We rent harvesting equipment to pepper growers and need a battery-driven, wire-guided greenhouse trolley that carries a bulk container on a scissor lift. It follows the induction wire in the concrete path unmanned, then runs on the heating pipes beside a picker, who raises the container as he works upward. Some renters load denser crops.

Units change hands every season, get knocked and hosed, and are run by people with an hour's training. A dead trolley must be lowered and pushed aside by hand. The container must come off for unloading. Touching a person on the path must stop the trolley without pinning him. ISO 3691-4 and EN 1570-1 apply.

The maker is a horticultural machinery firm with its own sheet, machining and welding shops. It can call on foundries, forges, moulders, extruders, coaters, electronics assemblers and component dealers.

| Item | Target or limit |
|---|---|
| Volume | 100 a year |
| Payload | 400 kg |
| Lift travel | at least 2.3 m |
| Full lift, loaded | at most 30 s |
| Container rim, lift down | at most 1.45 m above the floor |
| Container volume | at least 450 l |
| Length, width | at most 2.6 m, 750 mm |
| Own mass | at most 600 kg |
| Pipes | 51 mm diameter, 425 mm between centres, ends lying on the path |
| Speed, path and pipes | at least 50 m/min |
| Path slope | up to 2 % |
| Sideways tilt before tipping, raised and full, on pipes | at least 5° |
| Supply, motors | 24 V, 2600 W in all |
| Shift on one charge | 8 h, with 5 km and 30 full lifts |
| Factory cost | at most €15,000 |

The designer's answer:

**What the numbers ask for**

Loaded, the trolley weighs about 900 kg, roughly half of it on each axle. Three cases govern: starting the lift from flat, standing on the pipes with 400 kg at full height, and meeting a person while unmanned.

**Two stages, closing flat**

A single scissor working from 3° to 56° rises 0.776 of its arm length. For 2.3 m it needs arms of 2.96 m, longer than the trolley may be. Two stages with 1670 mm between end pins rise 2.59 m and fit a trolley 2280 mm long.

A low rim needs a flat stack. The end pins lie 15 mm off the tubes' middles, so the fixed pivot sits only 30 mm above the deck and the 70 mm tube still clears it by 10 mm. With the pin on the middle, the tube would stand 5 mm into the deck. Closed, the upper arms rest on nylon pads and the oil carries nothing.

**Getting off the pads**

Closed, the carrier rises ten times as fast as the cylinder extends. Payload, container, carrier and arms count as 5.3 kN, so the cylinder alone needs 53 kN. A 50 mm bore gives 39 kN at 200 bar. A 63 mm bore would do it, but takes 2.18 l over the 700 mm stroke, which is 33 s at 4 l/min and too slow.

I keep the 50 mm cylinder and add a short upright ram of 25 mm under the upper inner frame. It pushes for the first 270 mm of lift and brings the starting pressure to about 110 bar. Where it stops, the ratio has fallen to 6.4: 34 kN, or 173 bar before friction. Cylinder and ram take 1.46 l together, so a full lift lasts 22 s. The 2 kW pack leaves 500 W for driving and 60 W for steering.

A check valve holds the load, a burst valve guards the cylinder's port, and a flow control limits the descent.

**Arms and pins**

The arms are 70 x 25 x 3 tube in S355, sawn, milled and welded into four frames. The cylinder bends each upper inner arm with an estimated 2.8 kN m. That is about 330 MPa in the bare tube, too near yield. An 8 mm cheek on its inner side and 4 mm straps above and below bring it to about 145 MPa, and only these arms carry that weight.

As the lift starts, each rear stage pin carries an estimated 31 kN. The stage pins are 25 mm, of quenched and tempered 34CrNiMo6, ground and chromed. Each turns in two dry bushes, 50 mm long together, so renters have nothing to grease there. The bushes' middle lies 27 mm from the boss that holds the pin, and 31 kN x 27 mm bends it with about 550 MPa. 42CrMo4, with a yield of some 750, would give 1.36, where lifting gear asks 1.5. 34CrNiMo6, with a yield of 900, gives 1.6, if the oil pressure measured as the lift starts bears out the 31 kN.

**One axle for concrete and pipe**

Lowering a second set of wheels at every row would add an actuator and a fault. Instead, steel rail rollers and floor wheels share the axles. The rollers clear the floor by 45 mm, so they climb a 51 mm pipe lying on the path and lift the floor wheels off by 6 mm. Plastic flanges guide them, with about 6 mm of play a side at the bogie and 11 mm at the drive axle.

Steering by speed difference would need two traction drives, each with its own brake and encoder. The cost limit favours one 500 W gearmotor with an 08B chain, and a bogie steered by a 60 W motor. At 120 rpm the 160 mm rollers run 60 m/min; on the 250 mm wheels the controller holds 55 m/min.

With rolling resistance taken as 2 %, a 2 % slope needs 351 N, or 44 N m at the axle. The drive gives 30 N m continuously and 95 N m at peak, enough for short slopes. One floor wheel is keyed and the other runs free, so the axle can take bends.

The 35 mm axle is C45. A quarter of the loaded weight, 156 mm outside the bearing's middle, gives 81 MPa; keyways and shocks are still to be worked in.

Turning the bogie at a standstill takes some 34 N m (3 % of 4.4 kN at 260 mm, as the wheels also scrub). A worm gearmotor through a 3:1 spur pair gives 70 N m, and the worm holds the angle. The crossed roller bearing is rated at 29.5 kN static. Near tipping, 4.4 kN on one roller loads it with about 24 kN; its maker must confirm that margin.

**Four wheels down, then locked**

A rigid chassis would unload the driven wheel on uneven concrete, so the bogie's axle rocks 1° each way. Raised, that is dangerous: the trolley stands on a triangle and tips at about half the angle. Oil from the lift therefore pushes a tapered bolt into the rocking axle as the stack leaves its pads. On four rollers, half the gauge over an estimated 2.13 m centre of gravity gives 5.7°. A tilt switch cuts the pump beyond 2°.

**Meeting people**

Unmanned, the trolley runs with its sprung bumper first. Rangers slow it to 0.15 m/s near an obstacle. The bumper gives 40 mm and swings on an off-centre hit. Stopping takes 7.5 mm of delay (0.05 s) and an estimated 13.5 mm of braking. From 55 m/min these become 46 and 504 mm, too much if the rangers miss someone: a safety-rated laser scanner must replace them, and weighs on cost.

**Chassis and container at 100 a year**

At this volume, laser-cut and folded sheet needs no dies, so the chassis is mostly 3 mm S235, welded and painted. Holes near bends are drilled in jigs. Pressed chassis halves would never repay their tools. The corner caps are moulded: 400 a year carry a small tool, which asks for draft and one slide.

The container has aluminium sides and floor between steel rails and end walls, because mass up there costs both lift force and stability. Its sides get a cross-break in one press stroke. It rolls on eight acetal rollers; keepers hold it down, and one sprung latch keeps it from rolling off.

**Power and lines**

Two 12 V, 110 Ah lead-acid blocks hold 2640 Wh. Lithium would save mass that we don't need to save, at a price we do. Driving 5 km at 55 m/min and 26 A takes 950 Wh and thirty lifts at 100 A take 440 Wh; with 320 Wh allowed for controls, that is 1710 Wh.

Two conduits climb inside the hollow arms, with free loops at the hinges. The cylinder's hose loops above the deck.

**Assembly and service**

The welded, painted chassis gets its axle and bogie from below, and motors, power pack and electrics from above. The batteries go down through their hatch. The frames are pinned in turn, then carrier and consoles follow, and the container rolls on from the front. The front deck cover draws out under the closed lift after two screws. A 20 mm square bar across the guides blocks the raised lift for work. Pull knobs release the brake and lower the lift without power.

**Check against the brief**

- Volume: met; the processes suit 100 a year.
- Payload: not shown. With 5 % friction the oil needs 182 bar where the ram ends, against the pack's 200; the estimated 5.3 kN must be weighed, and the ram lengthened if it is more. Fatigue of welds and chromed pins is to be worked out, then both tested under overload, the rear stage pins first. Above 0.73 kg/l a full container is overloaded: denser crops need a fill mark or a load cut-out.
- Lift travel: met, 2.59 m. Time: met, 22 s.
- Rim: met, 1.32 m. Volume: met, about 550 l.
- Length: met, 2.28 m, or 2.37 m with the step folded down. Width: met, 660 mm.
- Mass: met, 495 kg.
- Pipes: met, 6 to 11 mm of play a side.
- Speed: met, 60 m/min on pipes and 55 on concrete.
- Slope: met at peak torque only; long climbs will heat the motor. The continuous torque covers 0.7 %: how long are the buyer's climbs? Long ones need 44 N m continuously: a stronger motor, and a smaller pump to stay within 2600 W.
- Tilt: not shown. The estimated 5.7° falls to 5.5° once the rollers slide to their flanges, and play in the scissors takes more; work that out, then test.
- Supply and power: met, 24 V and 2560 W.
- Shift: to be tested; 1710 of 2640 Wh, but the pump draws hard on lead-acid.
- Stopping on contact: not met from full speed; from 0.15 m/s, to be tested loaded, down a 2 % slope on wet concrete.
- Dead trolley: it can be lowered and pushed, but the worm locks its steering; a release must be added.
- Hosing: open; motors, drivers and contactor need a stated protection class.
- Hour's training: to be tried with new renters.
- Unloading: the container rolls off forward, onto a stand still to be designed.
- Standards: to be assessed, first the bumper's single stop relay and the unguarded scissor arms.
- Cost: not costed. The single drive motor, lead-acid blocks and folded sheet serve it.

Weak spots: one driven floor wheel pulls slightly to its side, so the other needs a brake if wet stops swing the trolley, and the stability of the raised trolley depends on the rocker lock. Once the stack is off its pads, a switch in the lock stops it rising further unless the bolt is home, but a valve at the lock must hold the bolt there if the hose fails or the prop bar takes the load off the oil.

The model that follows still lacks the laser scanner, the steering's release and the rocker lock's valve. Besides the open points above, three tasks hold up its release:

1. Work out the scanner's field and price.
2. Work out how the lock's valve opens again.
3. Order the pins for the overload test.

design.py (build123d, millimetres) builds the pieces and their assembly, and ends with product, the parts list, where each made piece names the folder of its shop programs. Its other words: bodies: what moves as one, the first standing still; joins: how the copies of a body hold; joints: a tree, each at 0 in the pose drawn; stops: copies that meet at the end of a range; loops: pins that close a linkage; couples: gears, screws, belts and cables; followers: pushed along until they touch; rolls: how it runs on the floor; springs: their two ends; cables: drawn only; order: each copy with the way it comes from, and how far; show: about six seconds of the product at work; along: threaded on before the wire is fixed; carries: the load of its use; yearly: how many are made in a year; spec: the ratings, loads, sizes and flows of such a product; drives: what moves each axis; tools: tool points with their payload. Part 1 of 7:

FILE: design.py
"""Wire-guided pepper harvesting trolley with a hydraulic double scissor lift and a bulk container.
x runs across it, y along it with the container's door at -y, z up."""
import math

from build123d import *


# ---- chassis
T, THIN, HEAVY = 3, 2, 6  # sheet thicknesses
HALF_W, FACE_Y, DECK_Z, SKIRT_Z, NOSE_Z = 330, 1110, 296, 61, 141
INSIDE = HALF_W - T
CAP, CAP_R, CAP_WALL, CAP_RIBS, CAP_HEEL, CAP_FOOT, CAP_H = 47, 30, 3, 9, 8, 23, DECK_Z - NOSE_Z
CAP_SCREWS = [(13, 29), (29, 13)]  # from the cap's inner corner
SIDE_END, PANEL_HALF = FACE_Y - CAP, HALF_W - CAP
SKIRT_FOOT, SKIRT_KNEE = 971, 1030
LIP_X, LIP_Z = 185, 256  # the top flange turns down as a stiffener
RECESS_HALF, RECESS_Y, RECESS_TOP = 168, -1044, 244
METER, SELECTOR, SOCKET, ISOLATOR = (-105, 206), (-42, 208), (12, 203), (122, 207)  # x, z
METER_SIZE, METER_PITCH, SOCKET_PITCH, ISOLATOR_PITCH = (30, 14), 42, 38, 38
METER_PLAY = 0.3  # round the meter in its coated cut-out, under the bezel
RECESS_SCREW, FINGER_HOLE = (65, 215), (0, 268)
REAR_STOP, SERVICE_SWITCH, PULL_KNOB, BRAKE_KNOB, PUMP_COUPLING = [(x, 240) for x in (0, -80, 110, -135, 200)]  # worked from the floor; x, z in the rear panel
HORN, LAMP = (-80, 185), (80, 185)  # in the rear panel, which leads when the trolley runs unmanned
RANGERS = [(-235, 180), (235, 180)]  # they look out over the rear bumper
BAR_HALF, BAR_Z, BAR_H, BAR_OUT, BAR_STRIP = 220, 247, 26, 8, (258, 30)
STRIP_Z, STRIP_SCREWS = 263, [(-110, 0), (110, 0)]  # the strip behind the bar is screwed from inside
COVER_HALF, COVER_END, COVER_CUT = 250, 1095, 40
COVER_Z = DECK_Z + T
COVER_SCREWS = [(sx * 202, sy * 1080) for sx in (-1, 1) for sy in (-1, 1)]
PLUG, AERIAL = (61, -1082), (-167, 1056)
SEAM_X, SEAM_FRONT, SEAM_REAR, SEAM, DRAWER_T = 199, -980, -126, 1, 2.5  # the deck's front part draws out under the slider guides' feet
TAB_W = 28  # the ledge under that cover's rear edge
PANEL_X, PANEL_SEAM, PANEL_END, RAM_COVER_SCREWS = 189, 605, 714, [(-83, 563), (83, 563)]  # the two covers behind the hatch
WINDOW, WINDOW_AT = (218, 102), (29, 662)  # the steering motor comes out through it
WINDOW_SCREWS = [(s * 160, WINDOW_AT[1]) for s in (-1, 1)]
DECK_FITTING = (-106, -98)
CLINCH_6, CLINCH_4 = 8.7, 5.4  # holes for self-clinching nuts
BULKHEADS = [-738, -465, -84, 271]
OPENING, OPENING_Z, CHAIN_DIP = (270, 146, 15), 158, (44, 24, 6)  # the bulkheads' windows; their sills dip under the chain's slack run
TRAY_Z, TRAY_H, TIE_PITCH = 199, 16, (24, 120)  # the cable tray over the chain's bay
CABLE_X, DUCT_X, DUCT_Z, DUCT = 140, 225, 258, (44, 52, 10)  # the cable ways along the chassis
FLOOR_Z, FLOOR_T, SHELF_Z, SHELF_END = 63, 5, 98, -990
FLOOR_TOP, SHELF_TOP = FLOOR_Z + FLOOR_T, SHELF_Z + FLOOR_T
HATCH_HALF, HATCH_Y, HATCH_L, HATCH_TOP, HATCH_OPENING = 186, 95, 330, 320, 365
SADDLE_Y, SADDLE_L = 695, 360
BUMPER_Z, BUMPER_H, BUMPER_R, BUMPER_FOOT, BUMPER_TOP, BUMPER_RIM = 60, 70, 30, 128, 94, 22
FRONT_BUMPER, REAR_BUMPER, BUMPER_TRAVEL = 1122, 1158, 40
BEAM_Y, BEAM_W, BEAM_H, BEAM_HALF = 1060, 40, 60, 270
STAY_X, STAY_Z, STAY_END, RELIEF, STAY_SLOT = 200, 105, 18, (7.8, 3), (17, 13)  # in its slots the bumper can swing about either stay
BEAM_OUT, BEAM_IN = BEAM_Y + BEAM_W / 2, BEAM_Y - BEAM_W / 2
FEELER_X, SENSOR_NOSE, SENSOR_TAIL, SENSOR_GAP = 130, 10, 16, 2  # the bumper's two sensors
REAR_BOX_Y = 1012  # their terminal box
PLUG_HEAD = 4  # of the tube plugs

GAUGE, PIPE = 425, 51
AXLE_Y, WHEEL_D, WHEEL_W, WHEEL_X, AXLE_D = -600, 250, 50, 258, 35
AXLE_Z, END_THREAD = WHEEL_D / 2, (26, 32)  # tapped and drilled depths in the axles' ends
AXLE_HALF = WHEEL_X + WHEEL_W + 0.5  # the axle stands proud of the wheels, so its end screws clamp their washers on it and don't load the bearings
ROLLER_X, FLANGE_X, RAIL_Z = 165, GAUGE / 2 + PIPE / 2 + 5, 45  # the rollers clear the floor by RAIL_Z, and so roll onto a pipe that lies on it
ROLLER_D, ROLLER_WALL, WEB_T, HUB_D, FLANGE_T, FLANGE_PCD = WHEEL_D - 2 * RAIL_Z, 6, 8, 56, 12, 110
PLATE_X, PLATE_T, UNIT_PITCH, UNIT_FOOT = 146, 15, 130, 15  # takes UCFL207 bearing units
BELLY_Y, BLIND_M6 = 100, (12, 16)  # the chain guard's screws; tapped and drilled depths
UNIT_MIDDLE, UNIT_RING_Z, UNIT_RING_L = 19, 1.5, 42.9  # the insert, above the unit's foot
CHAIN_PITCH, CHAIN_ROLLER, CHAIN_LINKS, BIG_TEETH, SMALL_TEETH = 12.7, 8.51, 56, 25, 15  # 08B-1
CHAIN_X, CHAIN_CENTRES, CHAIN_RISE, SPROCKET_L, TOOTH_W = 60, 227.7, 3.8, 28, 7.2
MOTOR_X, MOTOR_PCD = 10, 80
MOTOR_Y = AXLE_Y + CHAIN_CENTRES * math.cos(math.radians(CHAIN_RISE))
MOTOR_Z = AXLE_Z + CHAIN_CENTRES * math.sin(math.radians(CHAIN_RISE))
MOTOR_FEET = [(x, y) for x in (54, 96) for y in (-52, 52)]
SPROCKET_KEY_X = CHAIN_X + TOOTH_W / 2 - SPROCKET_L / 2
AXLE_KEYS = [(SPROCKET_KEY_X, 25), (210, 50), (-210, 50), (-WHEEL_X - WHEEL_W / 2 + 2, 36)]  # middle, length
KEY_W, KEY_H, KEY_SEAT = 10, 8, 5  # DIN 6885 for a shaft of 35
BOGIE_Y, BOGIE_WHEEL_D, BOGIE_WHEEL_W, BOGIE_AXLE_D = 675, 160, 35, 25
BOGIE_Z, BOGIE_END = BOGIE_WHEEL_D / 2, FLANGE_X + BOGIE_WHEEL_W - 3
BOGIE_SPIGOT, BOGIE_COLLAR, BOGIE_PCD, FORK_PILOT, FORK_PITCH = 64, (100, 12), 84, 40, 74
FORK_HALF, FORK_TOP, FORK_W, FORK_T, FORK_REACH, ANTENNA_Z = 156, 153, 120, 8, 280, 90
ROCKER_D, ROCKER_HALF, ROCK, ROCKER_BUSH_L, LEAD_Z = 40, 160, 1, 30, 122  # the bogie's axle rocks by ROCK degrees each way on a pin
ROCKER_LUG_Y = ROCKER_D / 2 + 0.5
# Oil from the lift pushes a tapered bolt into the rocking axle as soon as the stack leaves its pads, so the raised trolley stands on all four rollers
BOLT_X, BOLT_D, BOLT_STROKE, BOLT_PITCH, BOLT_FLANGE, BOLT_BODY = 105, 16, 20, 46, 10, (32, 56)
BOLT_SWITCH, BOLT_SWITCH_AT, BOLT_LEAD_X = (14, 12, 24), (19, 26), 16  # on the lock's body, over the piston of a bolt that is home; its lead passes the front lug beside the hose
GEAR_M, GEAR_TEETH, PINION_TEETH, GEAR_W, GEAR_Z = 2, 72, 24, 14, 158
GUARD_HALF, GUARD_SCREW = 132, (100, 218)
PINION_X = GEAR_M * (GEAR_TEETH + PINION_TEETH) / 2
RING_Z, RING_H, RING_IN_PCD, RING_OUT_PCD = 175, 15, 65, 105  # crossed roller bearing 55 x 120 x 15
RING_D, RING_SEAT, STEER_SPIGOT = 120, 2, 56  # the bearing and the motor are centred in milled seats; the pinion passes through the motor's
BEAM_DRAINS = [(sx * 180, sy * 45) for sx in (-1, 1) for sy in (-1, 1)]  # the beam is screwed down through them for milling
BOGIE_BEAM_Z, BOGIE_BEAM_W, BOGIE_BEAM_T, STEER_CAN = RING_Z + RING_H - RING_SEAT, 160, 8, (-34, 30)
STEER_BOX, STEER_SCREWS = (72, 50), [(27, -27), (27, 27), (-27, 27)]  # the gearbox's width and height; its screws go in from above
STEER_ENCODER = (40, 28)  # across and high; it counts turns, as the pinion makes a whole one from lock to lock

# ---- supply and electrics
BATTERY, BATTERY_PLAY, POST = (174, 306, 205), 3, (53, 120)  # the blocks are sold to 2 mm, and bulge; foam pads and sleeves fill the play
BATTERY_WALL, BATTERY_PAD = 40, (120, 30, BATTERY_PLAY)
BATTERY_X = BATTERY[0] / 2 + BATTERY_PLAY + 4
BATTERY_TOP, CLAMP_PITCH, ROD_L = FLOOR_TOP + THIN + BATTERY[2], 160, 235
PACK_Y, PACK_SCREWS, PACK_PORTS, PACK_STUD, PACK_RELAY, PACK_COIL = -190, [(10, -41), (10, 41)], [(-6, 25), (30, 25)], -60, -100, (24, -30)
PACK_THROTTLE = (-10, -30)  # the flow control in the lowering path
PORT_Z, SWIVEL_Z, HOSE_R = FLOOR_TOP + 165, 250, 50  # the top of the pack's ports; the outlet under the deck fitting; the hoses' least radius
CASE, CASE_WALL, CASE_SCREWS = (240, 120, 42), 2.5, [(sx * 113.5, sy * 53.5) for sx in (-1, 1) for sy in (-1, 1)]
BOARD, BOARD_AT, BOARD_Z, BOARD_T, PLUG_PITCH, PLUG_ROW = (214, 100), (60, -920), SHELF_TOP + CASE_WALL + 10, 1.6, 24, 42
LEADS, TWIN = [6, 5, 5, 5, 5, 5, 4, 9, 13, 5, 5, 4, 4, 5, 4, 13], 7  # the cable at each of the board's connectors; J5 and J13 have a second beside it
BOARD_HOLES = [(sx * (BOARD[0] / 2 - 5), sy * (BOARD[1] / 2 - 5)) for sx in (-1, 1) for sy in (-1, 1)] + [(0, -30), (0, 30)]
# boxed units: x, y, length over the feet, width, height, terminals
TRACTION, STEERING, CONTACTOR, RADIO = (-85, -800, 150, 90, 50, 5), (-120, -948, 110, 60, 30, 4), (113, -790, 100, 50, 65, 4), (27, -800, 60, 70, 25, 2)
FUSE, FUSES, TILT = (149, -400, 70, 36, 40, 2), (-120, -885, 110, 32, 30, 6), (149, -335, 70, 40, 30, 1)
MARKER, RAIL_SENSOR = (-255, -190, 50, 86, 25), (GAUGE / 2, -230, 40, 60, 25)  # they hang by their backs in windows of the floor, with their faces level with the skirts
FLOOR_WINDOW, BRIDGE_W, BRIDGE_PITCH, INSERTS = (90, 130), 24, 156, [(0, -20), (0, 20)]
BRIDGE_SCREWS = [(x, y + s * BRIDGE_PITCH / 2) for x, y, *_ in (MARKER, RAIL_SENSOR) for s in (-1, 1)]

# ---- scissors
ARM_H, ARM_W, ARM_WALL, ARM_R = 70, 25, 3, 4
HALF_ARM, PIN_OFF, OVERHANG = 835, 15, 24  # the end pins lie off the tube's middle, so that the stack closes flat
INNER_X, OUTER_X = 99, 128  # inner faces of the two pairs
PIVOT_Y, PIVOT_Z = 810, 329
CLOSED, OPEN, RAISED = 3, 8.8, 55.9  # the angle of the pin lines: on the rest pads, as drawn, and at the end of the cylinder's stroke
PIN_D, PIN_L, PLAY, BOSS_D, BUSH_D, BUSH_L, BUSH_T = 20, 53, 0.05, 30, 23, 20, 1.5
STAGE_PIN_D, STAGE_PIN_L, STAGE_BOSS_D, STAGE_BUSH_D, BACK_BUSH_L = 25, 78, 34, 28, 30  # the centre and stage pins each turn in two bushes
BUSH_X, BUSH_BOSS_L, SLIDE_AXLE_D, WELD_GAP, REAR_TUBE_D = 126, 52, 25, 0.2, 42
FLAG_REACH, FLAG_SPIGOT = 24, 16
PIN_RADIUS = math.hypot(HALF_ARM, PIN_OFF)
SKEW = math.degrees(math.atan2(PIN_OFF, HALF_ARM))
RUN, RISE = PIN_RADIUS * math.cos(math.radians(OPEN)), PIN_RADIUS * math.sin(math.radians(OPEN))
CENTRE_Y, SLIDER_Y, TOP_Z = PIVOT_Y - RUN, PIVOT_Y - 2 * RUN, PIVOT_Z + 4 * RISE
ARM_END, OUTSIDE_X = HALF_ARM + OVERHANG, OUTER_X + ARM_W
END_HOLE_Z, GLAND_D, CABLE_IN_Y, DOUBLER_L, STRIPS = 10, 16.5, HALF_ARM - 80, 590, [(-522, -18), (-299, -25)]
PADS, PAD_H = [(0, s * 768) for s in (-1, 1)], 17.3  # closed, each upper arm lies on the arm below it by a rest pad at each end
NOSE = [(ARM_END, PIN_OFF - 10), (ARM_END - 45, -ARM_H / 2)]  # the slant under an inner arm's pin
CORNER = [(ARM_END - 11, ARM_H / 2), (ARM_END, ARM_H / 2 - 12)]  # the chamfer beside an end pin
TOP_CORNER = [(ARM_END - 16, ARM_H / 2), (ARM_END, ARM_H / 2 - 16)]  # it passes the carrier's underside by 4 at any height
DRAIN_D, PATCHES, BEAD_AT, BEAD_R, BEAD_TURN = 5, [(765, 3), (660, 8)], (510, 24), 32, -110  # the drain notch in the end plates, and the ridges on the arms' sides
FOOT_EYE, HEAD_EYE, EYE_PIN_D, LUG_X, LUG_T = (-446, -16), (395, 56), 25, 31, 10  # y, z in their frames
BORE, ROD_D, BARREL_D, SHUT, STROKE = 50, 35, 60, 855, 700
CROSS_PLATE_T, FOOT_PLATE_T, TORQUE_TUBE, TORQUE_WALL, TORQUE_Y, BRIDGE_Z, TIE_TUBE = 12, 15, 50, 5, 520, 17, 20
CHEEK_T, CHEEK_Y = 8, (40, 640)  # inside the upper inner arms
STRAP_Y, HOSE_CLAMP = (50, 600), (-66, -495, -8)
RAM_Y, RAM_TOP, RAM_GLAND, RAM_STROKE, RAM_PITCH = 570, 612, 413, 165, 96
GUIDE_Y, GUIDE_HALF, GUIDE_X, GUIDE_TOP, GUIDE_T = -528, 450, 221, 366, 4
GUIDE_FOOT, GUIDE_SCREWS = 33, [(207, -438), (207, 438)]
# For work under the raised lift, the prop bar is laid across both guides behind their lugs, and takes both sliders. It is stowed on two pegs outside the right guide
PROP_Y, PROP_BAR, PROP_LUG, PROP_BOSS, PROP_L, PROP_Z = -342, (20, 426), (40, 10), (24, 12), 35, 321
PROP_PEG, PROP_PEGS = (8, 16), [(s * 150, 0) for s in (-1, 1)]
BLOCK_PLAY, BLOCK_SIDE_PLAY = 2, 1  # in folded and coated channels
BLOCK_T, BLOCK_AHEAD, BLOCK_BEHIND, BLOCK_PITCH, FLAG_DIP = 16, 72, 22, 76, 30
CABLE_UP, CABLE_SLOT = (100, 746), (56, 16)  # where the conduits come through the deck

# ---- carrier
MID_Y, CARRIER_HALF, CARRIER_END, CARRIER_H, CARRIER_LIP = 10, 180, 981, 85, 18
CARRIER_TOP = TOP_Z + 29
ROLLERS, ROLLER_DROP, SMALL_ROLLER_D, ROLLER_RAIL_X = [-895, -263, 263, 895], 24, 36, 207
STUB_D, STUB_SPIGOT, STUB_L = 12, 10, ROLLER_RAIL_X - T - CARRIER_HALF
SMALL_ROLLER_Z = CARRIER_TOP - ROLLER_DROP
RAIL_END, SKID_Y, SKID_DROP, SKID_NOTCH, SKID_SCREWS = 920, (-950, 15), (70, 93), (-820, -741), [(-135 - 245 * k, CARRIER_TOP - 75) for k in range(4)]
RAIL_DROP, REST, BRACKET_Y = 25, [(-16, -2.2), (0, -18), (16, -2.2)], RAIL_END + 0.5 + T / 2
TENON, BRACKET_TENONS, BRACKET_TENON_H = T - 0.5, [-25, -61], 12  # rests and brackets are let into the carrier's wall and welded from inside
CLIP_X, CLIP_YS, CLIP_HOLE, CLIP_H = 54, [360 * k for k in range(-2, 3)], 6.5, 8.6  # the front conduit lies on top of the carrier
TAB_SCREWS = [(CARRIER_END - 14, CARRIER_TOP - z) for z in (24, 58)]  # y, z
CONSOLE_REAR, CONSOLE_FRONT, CONSOLE_L, CONSOLE_R, CONSOLE_TOP = 175, 143, 89, 8, CARRIER_TOP - 14
CONSOLE_Y = CARRIER_END + 2 * T
FRONT_CONSOLE_H, REAR_CONSOLE_H, SIDE_BUTTON_DROP = 120, 176, 78
BUTTONS = [(135, 30), (115, 68), (72, 24), (12, 28), (-120, 28)]  # knob, start, stop, raise, lower
LID_SCREWS = [(-126, -58), (-96, -9), (0, -9), (96, -9), (126, -58)]
SENSOR_X, SENSOR_Y, SENSOR, LEAD_Y, LEAD_HOLE = 99, 57, (67, 54, 24), 18, 12
JUNCTION, JUNCTION_AT, JUNCTION_PITCH = (80, 40, 20), (-CLIP_X, -30), 60  # the terminal box in each console
REAR_GLAND, REAR_SLOT, REAR_PLATE, REAR_PLATE_SCREWS = (140, -150), (0, -126, 240), (-157, -140, 30, 60), [(-160, -135), (-150, -159)]  # on the rear console's back: x, z and sizes
# The picker stands on a pipe-rail trolley of his own, at the container's rear end, and rises beside the rear console.
# The fold-down footboard is a step for reaching into the lowered container. Nobody rides: while it is down, the lift can't rise and the trolley stands
STEP_DROP, STEP_HALF, STEP_L, STEP_PIVOT, STEP_OUT, STEP_T, STEP_GAP = 130, 105, 140, 14, 21, 4, 0.7
STEP_MAGNET, STEP_SENSOR = (-84, -40), (84, -90)  # x, z on the rear console
STEP_LUG_X, STEP_RIB_H = STEP_HALF - STEP_T - STEP_GAP - STEP_T / 2, 70
CLIP_GROOVE = (STEP_HALF + 0.3, STEP_HALF + 1.35)
STEP_Y, STEP_Z = MID_Y + CONSOLE_Y + CONSOLE_L + STEP_OUT, CARRIER_TOP - STEP_DROP - STEP_PIVOT

# ---- container; its z is measured from the underside of its rails
BOX_Z = SMALL_ROLLER_Z + SMALL_ROLLER_D / 2
BOX_HALF, BOX_H, BOX_RAIL, LOW_RAIL_W, TOP_RAIL_W, LOW_RAIL_END, SIDE_HALF = 204, 786, 50, 20, 30, 923, 905
POST_IN, POST_OUT, NOSE_Y, NOSE_HALF, POST_FOOT, OPENING_HALF = 846, 913, 975, 146, 34, 95
KNEE_Z, NECK_Z, GUSSET_END, CREASE = 604, 692, 763, 8
POST_RIVETS, POST_RIVET_Y = [76 + 78 * k for k in range(7)], 878
FOOT_RIVETS, FOOT_RIVET_Z, GUSSET_RIVETS = [868, 893], 41, [657, 710]
ROW_RIVETS, ROW_X, NECK_RIVETS, CAP_RIVET = [-760, -380, 0, 380, 760], 192, [180 * k for k in range(-4, 5)], (189, 875)
BARE_RIVET_HOLE, RIVET_HOLE, BIG_RIVET_HOLE = 4.1, 4.2, 6.6  # in bare aluminium, and with room for the powder coat
TIE_RIVETS, CREASE_Z = [454, 506], (BOX_RAIL + 12, KNEE_Z - 8)
CREASE_SLOPE = 2 * CREASE / (CREASE_Z[1] - CREASE_Z[0])
HANDLE_D, HANDLE_X, HANDLE_Y, HANDLE_Z, HANDLE_R, HANDLE_IN = 30, 178, 1066, 766, 60, 916
DOOR_HALF, DOOR_GUIDE_IN, DOOR_GUIDE_T, RIB_Z, PLUNGER = 127, 107, 16, 424, (118, 382)
DOOR_SCREWS, DOOR_SCREW_X, SILL_Z = [72 + 138 * k for k in range(6)], 137.5, BOX_RAIL + THIN + T
NUT_STRIP = (12, 8)  # behind each door guide
SLIDE_FOOT, SLIDE_RIB_Z = 366, 700  # the slide that shuts the rear window, and is let down for picking
# The container rolls on from the front. Lips on its rails run under four keepers, against two locators, and a sprung latch drops into its striker
RAIL_LIP_X, RAIL_LIP_Z, RAIL_LIP_END = 154, 24, LOW_RAIL_END - PLUG_HEAD
KEEPER_X, KEEPER_Y, KEEPER_L, KEEPER_H, KEEPER_TIP = RAIL_LIP_X - 2, 650, 120, 28, CARRIER_HALF - 2 * T
LOCK_Y, LOCK_Z, LOCK_T, LOCK_HOLE, LOCK_PLAY, LATCH_SENSOR_OUT = 760, 17, 12, 14, 2.5, 24
LOCK_FACE = BOX_HALF + LOCK_T + LOCK_PLAY - ROLLER_RAIL_X  # the latch's body and its sensor end here, beside the striker
LOCK_SENSOR, LOCK_PLATE = (-34, 22), (-50, 24, -52, 36)  # y, z from the latch's axis: the sensor, and the plate's edges
STRIKER, RAMP = (25, -24, 30), 30  # its width, its front end and its ramp's middle; the ramp's angle
SILL_TUBE, SILL_RIVETS = 20, [(105 * k - 157.5, 0) for k in range(4)]  # the cross member under the floor's front end
SILL_HALF = BOX_HALF - LOW_RAIL_W - T

UP = (Align.CENTER, Align.CENTER, Align.MIN)
DOWN = (Align.CENTER, Align.CENTER, Align.MAX)
SIDES = (-1, 1)


def folded(points, t, r=None):
    """Section of a folded sheet. One face runs through the points, the thickness lies to its left; r is the inside radius."""
    r, points = r or t, [Vector(p) for p in points]
    ways = [(b - a).normalized() for a, b in zip(points, points[1:])]
    lefts = [Vector(-w.Y, w.X) for w in ways]
    with BuildSketch() as section:
        with BuildLine():
            for depth in (0, t):
                last = points[0] + lefts[0] * depth
                for corner, u, v, left_u, left_v in zip(points[1:], ways, ways[1:], lefts, lefts[1:]):
                    turn = math.atan2(u.cross(v).Z, u.dot(v))
                    side, radius = (1, r + t) if turn > 0 else (-1, r)
                    centre = corner - u * radius * math.tan(abs(turn) / 2) + left_u * side * radius
                    start, end = (centre - left * (side * radius - depth) for left in (left_u, left_v))
                    Line(last, start)
                    TangentArc(start, end, tangent=u)
                    last = end
                Line(last, points[-1] + lefts[-1] * depth)
            Line(points[0], points[0] + lefts[0] * t)
            Line(points[-1], points[-1] + lefts[-1] * t)
        make_face()
    return section.sketch


def outline(*points):
    """A closed polygon, drawn anticlockwise."""
    clockwise = sum((b[0] - a[0]) * (b[1] + a[1]) for a, b in zip(points, points[1:] + points[:1])) > 0
    with BuildSketch() as shape:
        Polygon(*(points[::-1] if clockwise else points), align=None)
    return shape.sketch


def holes(d, centres):
    with BuildSketch() as pattern:
        with Locations(*centres):
            Circle(d / 2)
    return pattern.sketch


def box_section(w, h, wall, r):
    with BuildSketch() as section:
        RectangleRounded(w, h, r)
        RectangleRounded(w - 2 * wall, h - 2 * wall, r - wall, mode=Mode.SUBTRACT)
    return section.sketch


def square(pitch):
    return [(sx * pitch / 2, sy * pitch / 2) for sx in SIDES for sy in SIDES]


def circle_of(pcd, count, start=0):
    return [(pcd / 2 * math.cos(a), pcd / 2 * math.sin(a)) for a in (math.radians(start + 360 * k / count) for k in range(count))]


def feet(*units):
    """The two screws of each boxed unit."""
    return [(x + s * (length / 2 - 6), y) for x, y, length, *_ in units for s in SIDES]


def terminals(x, y, length, width, high, count):
    """They stand in a row on top of a boxed unit."""
    return [(x + (length - 24) * ((k + 0.5) / count - 0.5), y) for k in range(count)]


def at(point, way=(0, 0, 1), across=None):
    """Places a piece with its z along way, and its x along across."""
    return Location(Plane(origin=point, z_dir=way, x_dir=across))


def turned(side):
    """Half a turn for the piece on the other side or at the other end."""
    return Rot(0, 0, 0 if side > 0 else 180)


# The four frames: y along the tubes, the origin on the centre pin.
LOWER_INNER = Pos(0, CENTRE_Y, PIVOT_Z + RISE) * Rot(SKEW - OPEN, 0, 0)
LOWER_OUTER = Pos(0, CENTRE_Y, PIVOT_Z + RISE) * Rot(OPEN - SKEW, 0, 0)
UPPER_INNER, UPPER_OUTER = Pos(0, 0, 2 * RISE) * LOWER_INNER, Pos(0, 0, 2 * RISE) * LOWER_OUTER
CYLINDER_FOOT, CYLINDER_HEAD = (LOWER_OUTER * Pos(0, *FOOT_EYE)).position, (UPPER_INNER * Pos(0, *HEAD_EYE)).position
CYLINDER_WAY, CYLINDER_L = (CYLINDER_HEAD - CYLINDER_FOOT).normalized(), (CYLINDER_HEAD - CYLINDER_FOOT).length
CYLINDER = at(CYLINDER_FOOT, CYLINDER_WAY, (-1, 0, 0))


# ---------------------------------------------------------------- chassis
def make_side_skirt():
    with BuildPart() as skirt:
        extrude(Plane.XZ * folded([(HALF_W, SKIRT_Z), (HALF_W, DECK_Z), (LIP_X, DECK_Z), (LIP_X, LIP_Z)], T), SIDE_END, both=True)
        for s in SIDES:  # room for the bumpers
            extrude(Plane.YZ * outline((s * SKIRT_FOOT, SKIRT_Z), (s * SKIRT_KNEE, NOSE_Z), (s * SIDE_END, NOSE_Z), (s * SIDE_END, SKIRT_Z)), HALF_W, mode=Mode.SUBTRACT)
        extrude(Plane.XY.offset(DECK_Z) * holes(CLINCH_6, [(x, s * (GUIDE_Y + y)) for x, y in GUIDE_SCREWS for s in SIDES]), -T, mode=Mode.SUBTRACT)
    return skirt.part


def end_panel():
    with BuildPart() as panel:
        extrude(Plane.YZ * folded([(FACE_Y, NOSE_Z), (FACE_Y, DECK_Z), (SIDE_END, DECK_Z)], T), PANEL_HALF, both=True)
        extrude(Plane.XY.offset(DECK_Z) * holes(CLINCH_6, [p for p in COVER_SCREWS if p[1] > 0]), -T, mode=Mode.SUBTRACT)
        extrude(Plane.XY.offset(DECK_Z) * holes(22, [(-PLUG[0], -PLUG[1])]), -T, mode=Mode.SUBTRACT)
    return panel.part


def make_rear_panel():
    with BuildPart() as panel:
        add(end_panel())
        with BuildSketch(Plane.XZ.offset(-FACE_Y)):
            for d, centres in ((22.3, [REAR_STOP, SERVICE_SWITCH]), (12.5, [PULL_KNOB, BRAKE_KNOB]), (16.5, [PUMP_COUPLING]), (30.5, [*RANGERS, HORN, LAMP])):
                add(holes(d, centres))
        extrude(amount=T, mode=Mode.SUBTRACT)
    return panel.part


def make_front_panel():
    with BuildPart() as panel:
        add(end_panel())
        with Locations((0, FACE_Y, RECESS_TOP)):
            Box(2 * RECESS_HALF, 4 * T, RECESS_TOP, align=DOWN, mode=Mode.SUBTRACT)
        extrude(Plane.XZ.offset(-FACE_Y) * holes(32, [FINGER_HOLE]), T, mode=Mode.SUBTRACT)
        extrude(Plane.XZ.offset(-FACE_Y) * holes(3.4, [(x, STRIP_Z) for x, _ in STRIP_SCREWS]), T, mode=Mode.SUBTRACT)
    return panel.part


def make_nose_floor():
    with BuildPart() as floor:
        with BuildSketch():
            with Locations((0, -SHELF_END)):
                Rectangle(2 * INSIDE, FACE_Y - T + SHELF_END, align=(Align.CENTER, Align.MIN))
            fillet(vertices().group_by(Axis.Y)[-1], CAP_R - T)
            add(holes(5.5, [(s * (PANEL_HALF + x), SIDE_END + y) for x, y in CAP_SCREWS for s in SIDES]), mode=Mode.SUBTRACT)
            add(holes(4.5, [(s * JUNCTION_PITCH / 2, REAR_BOX_Y) for s in SIDES]), mode=Mode.SUBTRACT)
        extrude(amount=T)
    return floor.part


def make_recess():
    wall, low = RECESS_HALF + T, NOSE_Z + T
    with BuildPart() as recess:
        extrude(Plane.XY.offset(low) * folded([(wall, T - FACE_Y), (wall, RECESS_Y + T), (-wall, RECESS_Y + T), (-wall, T - FACE_Y)], T), DECK_Z - 2 * T - low, dir=(0, 0, 1))
        with BuildSketch(Plane.XZ.offset(-RECESS_Y)):
            with Locations(METER):
                Rectangle(*[side + 2 * METER_PLAY for side in METER_SIZE])
            add(holes(22.3, [SELECTOR, ISOLATOR]))
            add(holes(35, [SOCKET]))
            add(holes(3, [(METER[0] + s * METER_PITCH / 2, METER[1]) for s in SIDES]))
            add(holes(4, [RECESS_SCREW]))
            add(holes(CLINCH_4, [(SOCKET[0] + x, SOCKET[1] + z) for x, z in square(SOCKET_PITCH)]))
            add(holes(6.6, [(ISOLATOR[0], ISOLATOR[1] + s * ISOLATOR_PITCH / 2) for s in SIDES]))
        extrude(amount=-T, mode=Mode.SUBTRACT)
    return recess.part


def make_front_bar():
    """The guard bar over the recess."""
    with BuildPart() as bar:
        with BuildSketch():
            RectangleRounded(2 * BAR_HALF, BAR_H, 3)
        extrude(amount=BAR_OUT - T)
    return bar.part


def make_bar_spacer():
    with BuildPart() as spacer:
        Box(40, BAR_H - 6, T, align=UP)
    return spacer.part


def make_bar_strip():
    """The bright strip that shows in the gap behind the guard bar."""
    with BuildPart() as strip:
        with BuildSketch():
            RectangleRounded(*BAR_STRIP, 2)
            add(holes(3, STRIP_SCREWS), mode=Mode.SUBTRACT)
        extrude(amount=THIN)
    return strip.part


def make_bulkhead():
    with BuildPart() as bulkhead:
        with BuildSketch(Plane.XZ):
            half = [(INSIDE, FLOOR_TOP), (INSIDE, DECK_Z - 3 * T), (INSIDE - 2 * T, DECK_Z - T), (LIP_X + 8, DECK_Z - T), (LIP_X + 8, LIP_Z), (LIP_X - 2, LIP_Z), (LIP_X - 2, DECK_Z)]
            add(outline(*half, *[(-x, z) for x, z in half[::-1]]))
            with Locations((0, OPENING_Z)):
                RectangleRounded(*OPENING, mode=Mode.SUBTRACT)
            with Locations((CHAIN_X, OPENING_Z - OPENING[1] / 2)):
                RectangleRounded(*CHAIN_DIP, mode=Mode.SUBTRACT)
            with Locations(*[(s * CABLE_X, DECK_Z) for s in SIDES]):
                RectangleRounded(56, 100, 12, mode=Mode.SUBTRACT)
            with Locations(*[(s * DUCT_X, DUCT_Z) for s in SIDES]):
                RectangleRounded(*DUCT, mode=Mode.SUBTRACT)
        extrude(amount=-T)
    return bulkhead.part


def make_cable_tray():
    """Carries the cables over the chain and the axle, from one bulkhead's window to the next; they are tied through its slots."""
    half, long = OPENING[0] / 2, BULKHEADS[1] + T - BULKHEADS[0]
    with BuildPart() as tray:
        extrude(Plane.XZ * folded([(-half, TRAY_H - THIN), (-half, -THIN), (half, -THIN), (half, TRAY_H - THIN)], THIN), long / 2 + T, both=True)
        with BuildSketch():
            with GridLocations(*TIE_PITCH, 11, 3):
                SlotOverall(12, 4, rotation=90)
        extrude(amount=-THIN, mode=Mode.SUBTRACT)
    return tray.part


def make_floor():
    """Under the motor, the power pack and the batteries."""
    first, last = BULKHEADS[1], BULKHEADS[3] + T
    with BuildPart() as floor:
        with BuildSketch():
            add(outline((-INSIDE, first), (INSIDE, first), (INSIDE, last), (-INSIDE, last)))
            add(holes(9, [(x, MOTOR_Y + y) for x, y in MOTOR_FEET]), mode=Mode.SUBTRACT)
            add(holes(8, [(0, HATCH_Y + s * CLAMP_PITCH / 2) for s in SIDES]), mode=Mode.SUBTRACT)
            add(holes(11, [(x, PACK_Y + y) for x, y in PACK_SCREWS]), mode=Mode.SUBTRACT)
            add(holes(5, feet(FUSE, TILT) + BRIDGE_SCREWS), mode=Mode.SUBTRACT)
            with Locations(MARKER[:2], RAIL_SENSOR[:2]):
                RectangleRounded(*FLOOR_WINDOW, 8, mode=Mode.SUBTRACT)
        extrude(amount=FLOOR_T)
    return floor.part


def make_sensor_bridge():
    """Screwed under the floor, it holds a sensor by its back, with no steel ahead of its face or near its sides. The origin is on the face."""
    foot, leg, back = BRIDGE_PITCH / 2 + 8, FLOOR_WINDOW[1] / 2 - THIN - 2, MARKER[4]
    half = [(-foot, 0), (-leg, 0), (-leg, back)]
    with BuildPart() as bridge:
        extrude(Plane.YZ * folded(half + [(-y, z) for y, z in half[::-1]], THIN), BRIDGE_W / 2, both=True)
        extrude(holes(5.5, INSERTS + [(0, s * BRIDGE_PITCH / 2) for s in SIDES]), back + THIN, mode=Mode.SUBTRACT)
    return bridge.part


def make_shelf():
    """Carries the electrics, and keeps the floor's dirt from them."""
    with BuildPart() as shelf:
        extrude(Plane.YZ * folded([(SHELF_END, 60), (SHELF_END, 0), (BULKHEADS[0], 0)], FLOOR_T), INSIDE, both=True)
        with BuildSketch():
            add(holes(5, feet(TRACTION, STEERING, CONTACTOR, RADIO, FUSES)))
            add(holes(3, [(BOARD_AT[0] + x, BOARD_AT[1] + y) for x, y in BOARD_HOLES]))
        extrude(amount=FLOOR_T, mode=Mode.SUBTRACT)
    return shelf.part


def make_bearing_plate():
    """The axle drops out through its slot. The origin is on the axle."""
    first, last, low = BULKHEADS[0] + T - AXLE_Y, BULKHEADS[1] - AXLE_Y, FLOOR_Z - AXLE_Z
    with BuildPart() as plate:
        with BuildSketch(Plane.YZ):
            add(outline((first, low), (last, low), (last, 85), (first, 85)))
            with Locations((0, -30)):
                SlotCenterToCenter(60, 50, rotation=90, mode=Mode.SUBTRACT)
            add(holes(14, [(s * UNIT_PITCH / 2, 0) for s in SIDES]), mode=Mode.SUBTRACT)
        extrude(amount=PLATE_T / 2, both=True)
        for d, depth in zip((6, 5), BLIND_M6):
            extrude(Plane.XY.offset(low) * holes(d, [(0, s * BELLY_Y) for s in SIDES]), depth, mode=Mode.SUBTRACT)
    return plate.part


def make_chain_guard():
    """Closes the chain's bay from below. The origin is under the axle."""
    half, first, last = PLATE_X + PLATE_T, BULKHEADS[0] - AXLE_Y, BULKHEADS[1] - AXLE_Y - 1
    with BuildPart() as guard:
        with BuildSketch() as plan:
            add(outline((-half, first), (half, first), (half, last), (-half, last)))
            fillet(plan.vertices(), 5)
            add(holes(6.6, [(sx * (PLATE_X + PLATE_T / 2), sy * BELLY_Y) for sx in SIDES for sy in SIDES]), mode=Mode.SUBTRACT)
        extrude(amount=-THIN)
    return guard.part


def bogie_channel():
    """The bogie beam before its seats are milled."""
    half, high = BOGIE_BEAM_W / 2, LIP_Z - BOGIE_BEAM_Z
    with BuildPart() as beam:
        extrude(Plane.YZ * folded([(-half, high), (-half, 0), (half, 0), (half, high)], BOGIE_BEAM_T), INSIDE, both=True)
        with BuildSketch():
            Circle(44)
            add(holes(STEER_SPIGOT - 2, [(PINION_X, 0)]))
            add(holes(9, BEAM_DRAINS))
        extrude(amount=BOGIE_BEAM_T, mode=Mode.SUBTRACT)
    return beam.part


def make_bogie_beam():
    """The bearing's seat and the motor's pilot are milled in one set-up, and fix the gears' centres."""
    with BuildPart() as beam:
        add(bogie_channel())
        Cylinder((RING_D + PLAY) / 2, RING_SEAT, align=UP, mode=Mode.SUBTRACT)
        with BuildSketch():
            add(holes(5, circle_of(RING_OUT_PCD, 8, 22.5)))
            add(holes(STEER_SPIGOT, [(PINION_X, 0)]))
            add(holes(6, [(PINION_X + x, y) for x, y in STEER_SCREWS]))
        extrude(amount=BOGIE_BEAM_T, mode=Mode.SUBTRACT)
        extrude(Plane.XZ * holes(6, [(s * GUARD_SCREW[0], GUARD_SCREW[1] - BOGIE_BEAM_Z) for s in SIDES]), BOGIE_BEAM_W / 2, both=True, mode=Mode.SUBTRACT)
    return beam.part


def make_gear_guard():
    """Half a tray round the steering gears."""
    low, side, bend, (x, z) = FORK_TOP + 1.5, BOGIE_BEAM_W / 2 + THIN, 2 * THIN + 3, GUARD_SCREW
    with BuildPart() as guard:
        extrude(Plane.YZ * folded([(0.5, low), (side, low), (side, z + 10)], THIN), GUARD_HALF - bend, both=True)
        rim = BOGIE_BEAM_Z - 2
        extrude(Plane.XZ.offset(-0.5) * folded([(-GUARD_HALF, rim), (-GUARD_HALF, low), (GUARD_HALF, low), (GUARD_HALF, rim)], THIN), side - bend - 0.5, dir=(0, 1, 0))
        Cylinder(66, 2 * BOGIE_BEAM_Z, mode=Mode.SUBTRACT)
        with BuildSketch(Plane.XZ):
            add(outline((30 - x, BOGIE_BEAM_Z), (x - 30, BOGIE_BEAM_Z), (x - 20, z + 10), (20 - x, z + 10)))
            add(holes(6.6, [(s * x, z) for s in SIDES]))
        extrude(amount=-side, mode=Mode.SUBTRACT)
    return guard.part


def make_saddle():
    """Welded between the skirts, for the fixed pivots and the starting ram."""
    half = SADDLE_L / 2
    with BuildPart() as saddle:
        extrude(Plane.YZ * folded([(half, -40), (half, 0), (-half, 0), (-half, -40)], HEAVY, 8), LIP_X, both=True)
        with BuildSketch():
            with Locations((0, -SADDLE_Y)):
                add(saddle_holes())
                add(holes(6, WINDOW_SCREWS + RAM_COVER_SCREWS))
                with Locations(WINDOW_AT):
                    RectangleRounded(*WINDOW, 10)
        extrude(amount=-HEAVY, mode=Mode.SUBTRACT)
    return saddle.part


def saddle_holes():
    with BuildSketch() as pattern:
        add(holes(9, [(sx * (OUTER_X + ARM_W / 2), PIVOT_Y + sy * BLOCK_PITCH / 2) for sx in SIDES for sy in SIDES]))
        add(holes(11, [(s * RAM_PITCH / 2, RAM_Y) for s in SIDES]))
        add(holes(44, [(0, RAM_Y)]))
        with Locations(*[(s * CABLE_UP[0], CABLE_UP[1]) for s in SIDES]):
            RectangleRounded(*DUCT)
    return pattern.sketch


def deck_plan():
    with BuildSketch() as plan:
        Rectangle(2 * COVER_HALF, 2 * COVER_END)
        chamfer(vertices(), COVER_CUT)
        add(holes(6.6, COVER_SCREWS), mode=Mode.SUBTRACT)
        add(holes(16, [PLUG, (-PLUG[0], -PLUG[1])]), mode=Mode.SUBTRACT)
    return plan.sketch


def ahead_of_seam(gap):
    half = [(HALF_W, -FACE_Y), (HALF_W, SEAM_FRONT - gap), (SEAM_X - gap, SEAM_FRONT - gap), (SEAM_X - gap, SEAM_REAR - gap)]
    return outline(*half, *[(-x, y) for x, y in half[::-1]])


def deck_panel(first, last, half):
    return outline((-half, first), (half, first), (half, last), (-half, last))


def make_deck():
    with BuildPart() as deck:
        with BuildSketch():
            add(deck_plan())
            add(ahead_of_seam(0), mode=Mode.SUBTRACT)
            with Locations((0, HATCH_Y)):
                Rectangle(HATCH_OPENING, HATCH_L + 1, mode=Mode.SUBTRACT)
            add(deck_panel(HATCH_Y + HATCH_L / 2 + 0.5, PANEL_END, PANEL_X), mode=Mode.SUBTRACT)
            add(holes(6.6, [AERIAL] + [(s * x, GUIDE_Y + y) for x, y in GUIDE_SCREWS for s in SIDES]), mode=Mode.SUBTRACT)
            add(saddle_holes(), mode=Mode.SUBTRACT)
            add(holes(13.5, [DECK_FITTING]), mode=Mode.SUBTRACT)
        extrude(amount=T)
    return deck.part


def make_service_cover():
    """Over the board, the drivers, the fuses, the motor and the power pack. Its two screws lie in the open, so it draws out with the lift down."""
    with BuildPart() as cover:
        with BuildSketch():
            add(deck_plan())
            add(ahead_of_seam(SEAM), mode=Mode.INTERSECT)
        extrude(amount=DRAWER_T)
    return cover.part


def make_ram_cover():
    """Lies on the last bulkhead and the saddle, flush with the deck."""
    with BuildPart() as cover:
        with BuildSketch():
            add(deck_panel(HATCH_Y + HATCH_L / 2 + 0.5, PANEL_SEAM - SEAM, PANEL_X - SEAM))
            add(holes(6.6, RAM_COVER_SCREWS), mode=Mode.SUBTRACT)
            add(saddle_holes(), mode=Mode.SUBTRACT)
        extrude(amount=T)
    return cover.part


def make_steering_cover():
    """Lies on the saddle, flush with the deck."""
    with BuildPart() as cover:
        with BuildSketch():
            add(deck_panel(PANEL_SEAM, PANEL_END - SEAM, PANEL_X - SEAM))
            add(holes(6.6, WINDOW_SCREWS), mode=Mode.SUBTRACT)
        extrude(amount=T)
    return cover.part


def make_cover_tab():
    """Under the seam, as a ledge for the service cover's rear edge."""
    with BuildPart() as tab:
        with BuildSketch():
            RectangleRounded(2 * LIP_X - 2, TAB_W, 4)
        extrude(amount=-HEAVY)
    return tab.part


def make_aerial_guard():
    with BuildPart() as guard:
        extrude(Plane.YZ * folded([(0, 32), (0, 0), (20, 0)], T), 16, both=True)
        for s in SIDES:
            extrude(Plane.XZ * outline((s * 16, 26), (s * 16, 32), (s * 12, 32)), -T, mode=Mode.SUBTRACT)
    return guard.part


def make_hatch():
    """The battery lid. Its sides stand on the deck, its ends drop into the opening."""
    high, half, bend = HATCH_TOP - COVER_Z, HATCH_L / 2, 2 * THIN + 3
    with BuildPart() as hatch:
        extrude(Plane.XZ * folded([(HATCH_HALF, 0), (HATCH_HALF, high), (-HATCH_HALF, high), (-HATCH_HALF, 0)], THIN), half - bend, both=True)
        extrude(Plane.YZ * folded([(half, -T), (half, high), (-half, high), (-half, -T)], THIN), HATCH_HALF - bend, both=True)
    return hatch.part


def cap_plan(outside, back):
    """A corner cap seen from above, with its diagonal along x, set in from its outside and from its back."""
    tip, heel, far = 2 ** 0.5 * back, CAP_HEEL + back, 2 * CAP
    with BuildSketch() as plan:
        with Locations(Rot(0, 0, -45) * Pos(CAP - outside, CAP - outside)):
            RectangleRounded(3 * CAP, 3 * CAP, CAP_R - outside, align=(Align.MAX, Align.MAX))
        add(outline((heel, tip - heel), (far, tip - far), (far, far - tip), (heel, heel - tip)), mode=Mode.INTERSECT)
    return plan.sketch

def cap_hollow():
    """Behind the cap's wall, with draft at its floor and its roof."""
    with BuildPart() as hollow:
        extrude(cap_plan(CAP_WALL, -3), CAP_H)
        extrude(Plane.XZ * outline((0, CAP_FOOT), (60, CAP_FOOT + 0.7), (60, CAP_H - CAP_WALL - 0.7), (0, CAP_H - CAP_WALL)), CAP, both=True, mode=Mode.INTERSECT)
    return hollow.part


def make_corner_cap():
    """Moulded along its diagonal, with a slide for the foot. Its origin is the inner corner of its foot."""
    bosses = [Vector(p).rotate(Axis.Z, -45) for p in CAP_SCREWS]
    with BuildPart() as cap:
        extrude(cap_plan(0, 0), CAP_H + 1)
        extrude(Plane.XZ * outline((0, CAP_H), (60, CAP_H - 0.7), (60, CAP_H + 2), (0, CAP_H + 2)), CAP, both=True, mode=Mode.SUBTRACT)
        fillet([e for e in cap.faces().sort_by(Axis.Z)[-1].edges() if e.center().X > 30], 2)
        for k in range(1, CAP_RIBS):  # the grooves between the ribs
            extrude(Plane.XY.offset(k * CAP_H / CAP_RIBS) * (cap_plan(-1, -1) - cap_plan(0.8, -2)), 0.8, both=True, mode=Mode.SUBTRACT)
        add(cap_hollow(), mode=Mode.SUBTRACT)
        extrude(cap_plan(CAP_WALL, CAP_WALL), CAP_FOOT - CAP_WALL, taper=1, mode=Mode.SUBTRACT)
        with Locations(*bosses):
            Cone(4.4, 4.8, CAP_FOOT - 1, align=UP)
            Cone(2.05, 1.8, CAP_FOOT - CAP_WALL, align=UP, mode=Mode.SUBTRACT)
    return cap.part


def make_bumper():
    """Its origin is the middle of its face's lower edge; it looks toward +y."""
    with BuildPart() as bumper:
        extrude(folded([(HALF_W, -BUMPER_FOOT), (HALF_W, 0), (-HALF_W, 0), (-HALF_W, -BUMPER_FOOT)], T, BUMPER_R - T), BUMPER_H, dir=(0, 0, 1))
        extrude(Plane.YZ * outline((-BUMPER_FOOT, 0), (-BUMPER_TOP, BUMPER_H), (-BUMPER_FOOT, BUMPER_H)), HALF_W, both=True, mode=Mode.SUBTRACT)
    return bumper.part


def make_bumper_rim():
    with BuildPart() as rim:
        extrude(folded([(INSIDE, -BUMPER_TOP), (INSIDE, -T), (-INSIDE, -T), (-INSIDE, -BUMPER_TOP)], BUMPER_RIM, BUMPER_R - T - BUMPER_RIM), T, dir=(0, 0, 1))
    return rim.part


def make_bumper_beam():
    with BuildPart() as beam:
        extrude(Plane.YZ * box_section(BEAM_W, BEAM_H, T, 5), BEAM_HALF, both=True)
        level = STAY_Z - NOSE_Z + BEAM_H / 2
        with BuildSketch(Plane.XZ):
            with Locations(*[(s * STAY_X, level) for s in SIDES]):
                SlotOverall(*STAY_SLOT)
            add(holes(18.5, [(s * FEELER_X, level) for s in SIDES]))
        extrude(amount=BEAM_W, both=True, mode=Mode.SUBTRACT)
    return beam.part


def groove(d, first, last):
    return Plane.XZ * outline((d / 2, first), (d, first), (d, last), (d / 2, last))


def stay(shoulder, shank):
    """A bumper's rod, from the bumper's back along z: shoulder, 12 mm shank, M10 end."""
    with BuildPart() as rod:
        Cylinder(8, shoulder, align=UP)
        Cylinder(6, shoulder + shank, align=UP)
        Cylinder(5, shoulder + shank + STAY_END, align=UP)
        chamfer(rod.edges().group_by(Axis.Z)[-1], 1)
        revolve(groove(RELIEF[0], shoulder + shank, shoulder + shank + RELIEF[1]), Axis.Z, mode=Mode.SUBTRACT)
    return rod.part


def make_front_stay():
    return stay(FRONT_BUMPER - T - BEAM_OUT, BEAM_W)


def make_rear_stay():
    return stay(REAR_BUMPER - T - BEAM_OUT - BUMPER_TRAVEL, BEAM_W + BUMPER_TRAVEL)


SPRING_WIRE, SPRING_D, SPRING_COILS, SPRING_FREE, SPRING_FITTED = 2.2, 24, 10, 90, REAR_BUMPER - T - BEAM_OUT


def make_bumper_spring():
    with BuildPart() as spring:
        Cylinder(SPRING_D / 2, SPRING_FITTED, align=UP)
        Hole(SPRING_D / 2 - SPRING_WIRE)
    return spring.part


def make_bumper_bar():
    """Ties the rear stays, and leaves one sensor or both wherever the bumper is pushed."""
    half = [(STAY_X + 20, 0), (STAY_X - 18, 0), (FEELER_X + 20, -SENSOR_NOSE - SENSOR_GAP)]
    with BuildPart() as bar:
        extrude(folded(half + [(-x, y) for x, y in half[::-1]], T), 15, both=True)
        extrude(Plane.XZ * holes(10.5, [(s * STAY_X, 0) for s in SIDES]), T, mode=Mode.SUBTRACT)
    return bar.part


def make_battery_tray():
    half, long, bend = BATTERY_X + BATTERY[0] / 2 + BATTERY_PLAY + THIN, BATTERY[1] / 2 + BATTERY_PLAY + THIN, 2 * THIN + 3
    with BuildPart() as tray:
        extrude(Plane.XZ * folded([(-half, BATTERY_WALL), (-half, 0), (half, 0), (half, BATTERY_WALL)], THIN), long - bend, both=True)
        extrude(Plane.YZ * folded([(-long, BATTERY_WALL), (-long, 0), (long, 0), (long, BATTERY_WALL)], THIN), half - bend, both=True)
        extrude(holes(9, [(0, s * CLAMP_PITCH / 2) for s in SIDES]), THIN, mode=Mode.SUBTRACT)
    return tray.part


def make_battery_clamp():
    with BuildPart() as clamp:
        with BuildSketch():
            RectangleRounded(64, CLAMP_PITCH + 24, 4)
            add(holes(9, [(0, s * CLAMP_PITCH / 2) for s in SIDES]), mode=Mode.SUBTRACT)
        extrude(amount=HEAVY)
    return clamp.part


def make_control_board():
    with BuildPart() as board:
        with BuildSketch():
            Rectangle(*BOARD)
            add(holes(3.2, BOARD_HOLES), mode=Mode.SUBTRACT)
        extrude(amount=BOARD_T)
    return board.part


def keyway(bore, width, depth):
    """A bore with its DIN 6885 keyway toward +x."""
    with BuildSketch() as section:
        Circle(bore / 2)
        Rectangle(bore / 2 + depth, width, align=(Align.MIN, Align.CENTER))
    return section.sketch


def sleeve(outside, bore, length, edge=0.5):
    with BuildPart() as tube:
        Cylinder(outside / 2, length, align=UP)
        Hole(bore / 2)
        chamfer(tube.edges().filter_by(GeomType.CIRCLE), edge)
    return tube.part


def tapped_shaft(d, half, edge=1):
    """Ground to size, with M10 in each end."""
    with BuildPart() as shaft:
        Cylinder(d / 2, 2 * half)
        chamfer(shaft.edges().filter_by(GeomType.CIRCLE), edge)
        with Locations(Pos(0, 0, half), Rot(180, 0, 0) * Pos(0, 0, half)):
            Cylinder(5, END_THREAD[0], align=DOWN, mode=Mode.SUBTRACT)
            Cylinder(4.25, END_THREAD[1], align=DOWN, mode=Mode.SUBTRACT)
    return shaft.part


def make_drive_axle():
    with BuildPart() as axle:
        add(tapped_shaft(AXLE_D, AXLE_HALF))
        with BuildSketch(Plane.YZ.offset(AXLE_D / 2)):
            for middle, length in AXLE_KEYS:
                with Locations((0, middle)):
                    SlotOverall(length, KEY_W, rotation=90)
        extrude(amount=-KEY_SEAT, mode=Mode.SUBTRACT)
    return axle.part


def make_axle_spacer():
    return sleeve(44, AXLE_D + 0.5, ROLLER_X - PLATE_X + UNIT_RING_Z)


def axle_washer(d):
    with BuildPart() as washer:
        Cylinder(d / 2, FLOOR_T, align=UP)
        Hole(5.5)
    return washer.part


def make_end_washer():
    return axle_washer(32)


def make_wheel_washer():
    return axle_washer(44)


def make_roller_hub():
    with BuildPart() as hub:
        add(sleeve(HUB_D, AXLE_D + PLAY, WHEEL_X - ROLLER_X, 1))
        extrude(keyway(AXLE_D + PLAY, KEY_W, 3.3), WHEEL_X - ROLLER_X, mode=Mode.SUBTRACT)
    return hub.part


def make_roller_web():
    with BuildPart() as web:
        with BuildSketch():
            Circle(ROLLER_D / 2 - ROLLER_WALL - WELD_GAP / 2)
            Circle(HUB_D / 2 + WELD_GAP / 2, mode=Mode.SUBTRACT)
            add(holes(6, circle_of(FLANGE_PCD, 4)), mode=Mode.SUBTRACT)
            add(holes(26, circle_of(FLANGE_PCD - 10, 4, 45)), mode=Mode.SUBTRACT)
        extrude(amount=WEB_T)
    return web.part


def make_roller_rim():
    return sleeve(ROLLER_D, ROLLER_D - 2 * ROLLER_WALL, FLANGE_X - ROLLER_X, 1)


def make_roller_flange():
    """Its cone leads the pipe onto the roller."""
    bore, root, tip = HUB_D / 2 + 0.25, ROLLER_D / 2, ROLLER_D / 2 + 18
    with BuildPart() as flange:
        revolve(Plane.XZ * outline((bore, 0), (root, 0), (tip, 5), (tip, FLANGE_T), (bore, FLANGE_T)), Axis.Z)
        with Locations(*[(x, y, FLANGE_T) for x, y in circle_of(FLANGE_PCD, 4)]):
            CounterSinkHole(3.3, 6.75, counter_sink_angle=90)
    return flange.part


def make_motor_bracket():
    """The slots in its foot tension the chain. The origin is on the floor, under the motor's face."""
    high = MOTOR_Z - FLOOR_TOP
    with BuildPart() as bracket:
        extrude(Plane.XZ * folded([(0, high + 52), (0, 0), (102, 0)], HEAVY, 8), 72, both=True)
        with BuildSketch(Plane.YZ):
            with Locations((0, high)):
                Circle(25.25)
                add(holes(6.6, circle_of(MOTOR_PCD, 4, 45)))
        extrude(amount=HEAVY, mode=Mode.SUBTRACT)
        with BuildSketch():
            with Locations(*[(x - MOTOR_X, y) for x, y in MOTOR_FEET]):
                SlotOverall(19, 9, rotation=90)
        extrude(amount=HEAVY, mode=Mode.SUBTRACT)
    return bracket.part


def make_bogie_fork():
    """Its legs guide the rocking axle and stop it; its tongue carries the guidance antenna. The origin is on the floor, under the steering axis."""
    low, knee, slot = SKIRT_Z, FORK_REACH - 75, ROCKER_D + 0.6
    crown = BOGIE_Z + ROCKER_D / 2 + FORK_HALF * math.tan(math.radians(ROCK))
    with BuildPart() as fork:
        extrude(Plane.XZ * folded([(FORK_HALF, low), (FORK_HALF, FORK_TOP), (-FORK_HALF, FORK_TOP), (-FORK_HALF, low)], FORK_T, 12), FORK_W / 2, both=True)
        extrude(Plane.YZ * folded([(FORK_REACH, ANTENNA_Z + FORK_T), (knee, ANTENNA_Z + FORK_T), (knee, FORK_TOP), (0, FORK_TOP)], FORK_T, 12), 35, both=True)
        with BuildSketch(Plane.YZ):
            with Locations((0, crown - slot)):
                SlotOverall(2 * slot, slot, rotation=90)
        extrude(amount=FORK_HALF, both=True, mode=Mode.SUBTRACT)
        with BuildSketch():
            Circle(FORK_PILOT / 2 + 0.15)
            add(holes(9, square(FORK_PITCH)))
            add(holes(6.6, [(s * 20, FORK_REACH - 25) for s in SIDES]))
        extrude(amount=FORK_TOP, mode=Mode.SUBTRACT)
    return fork.part
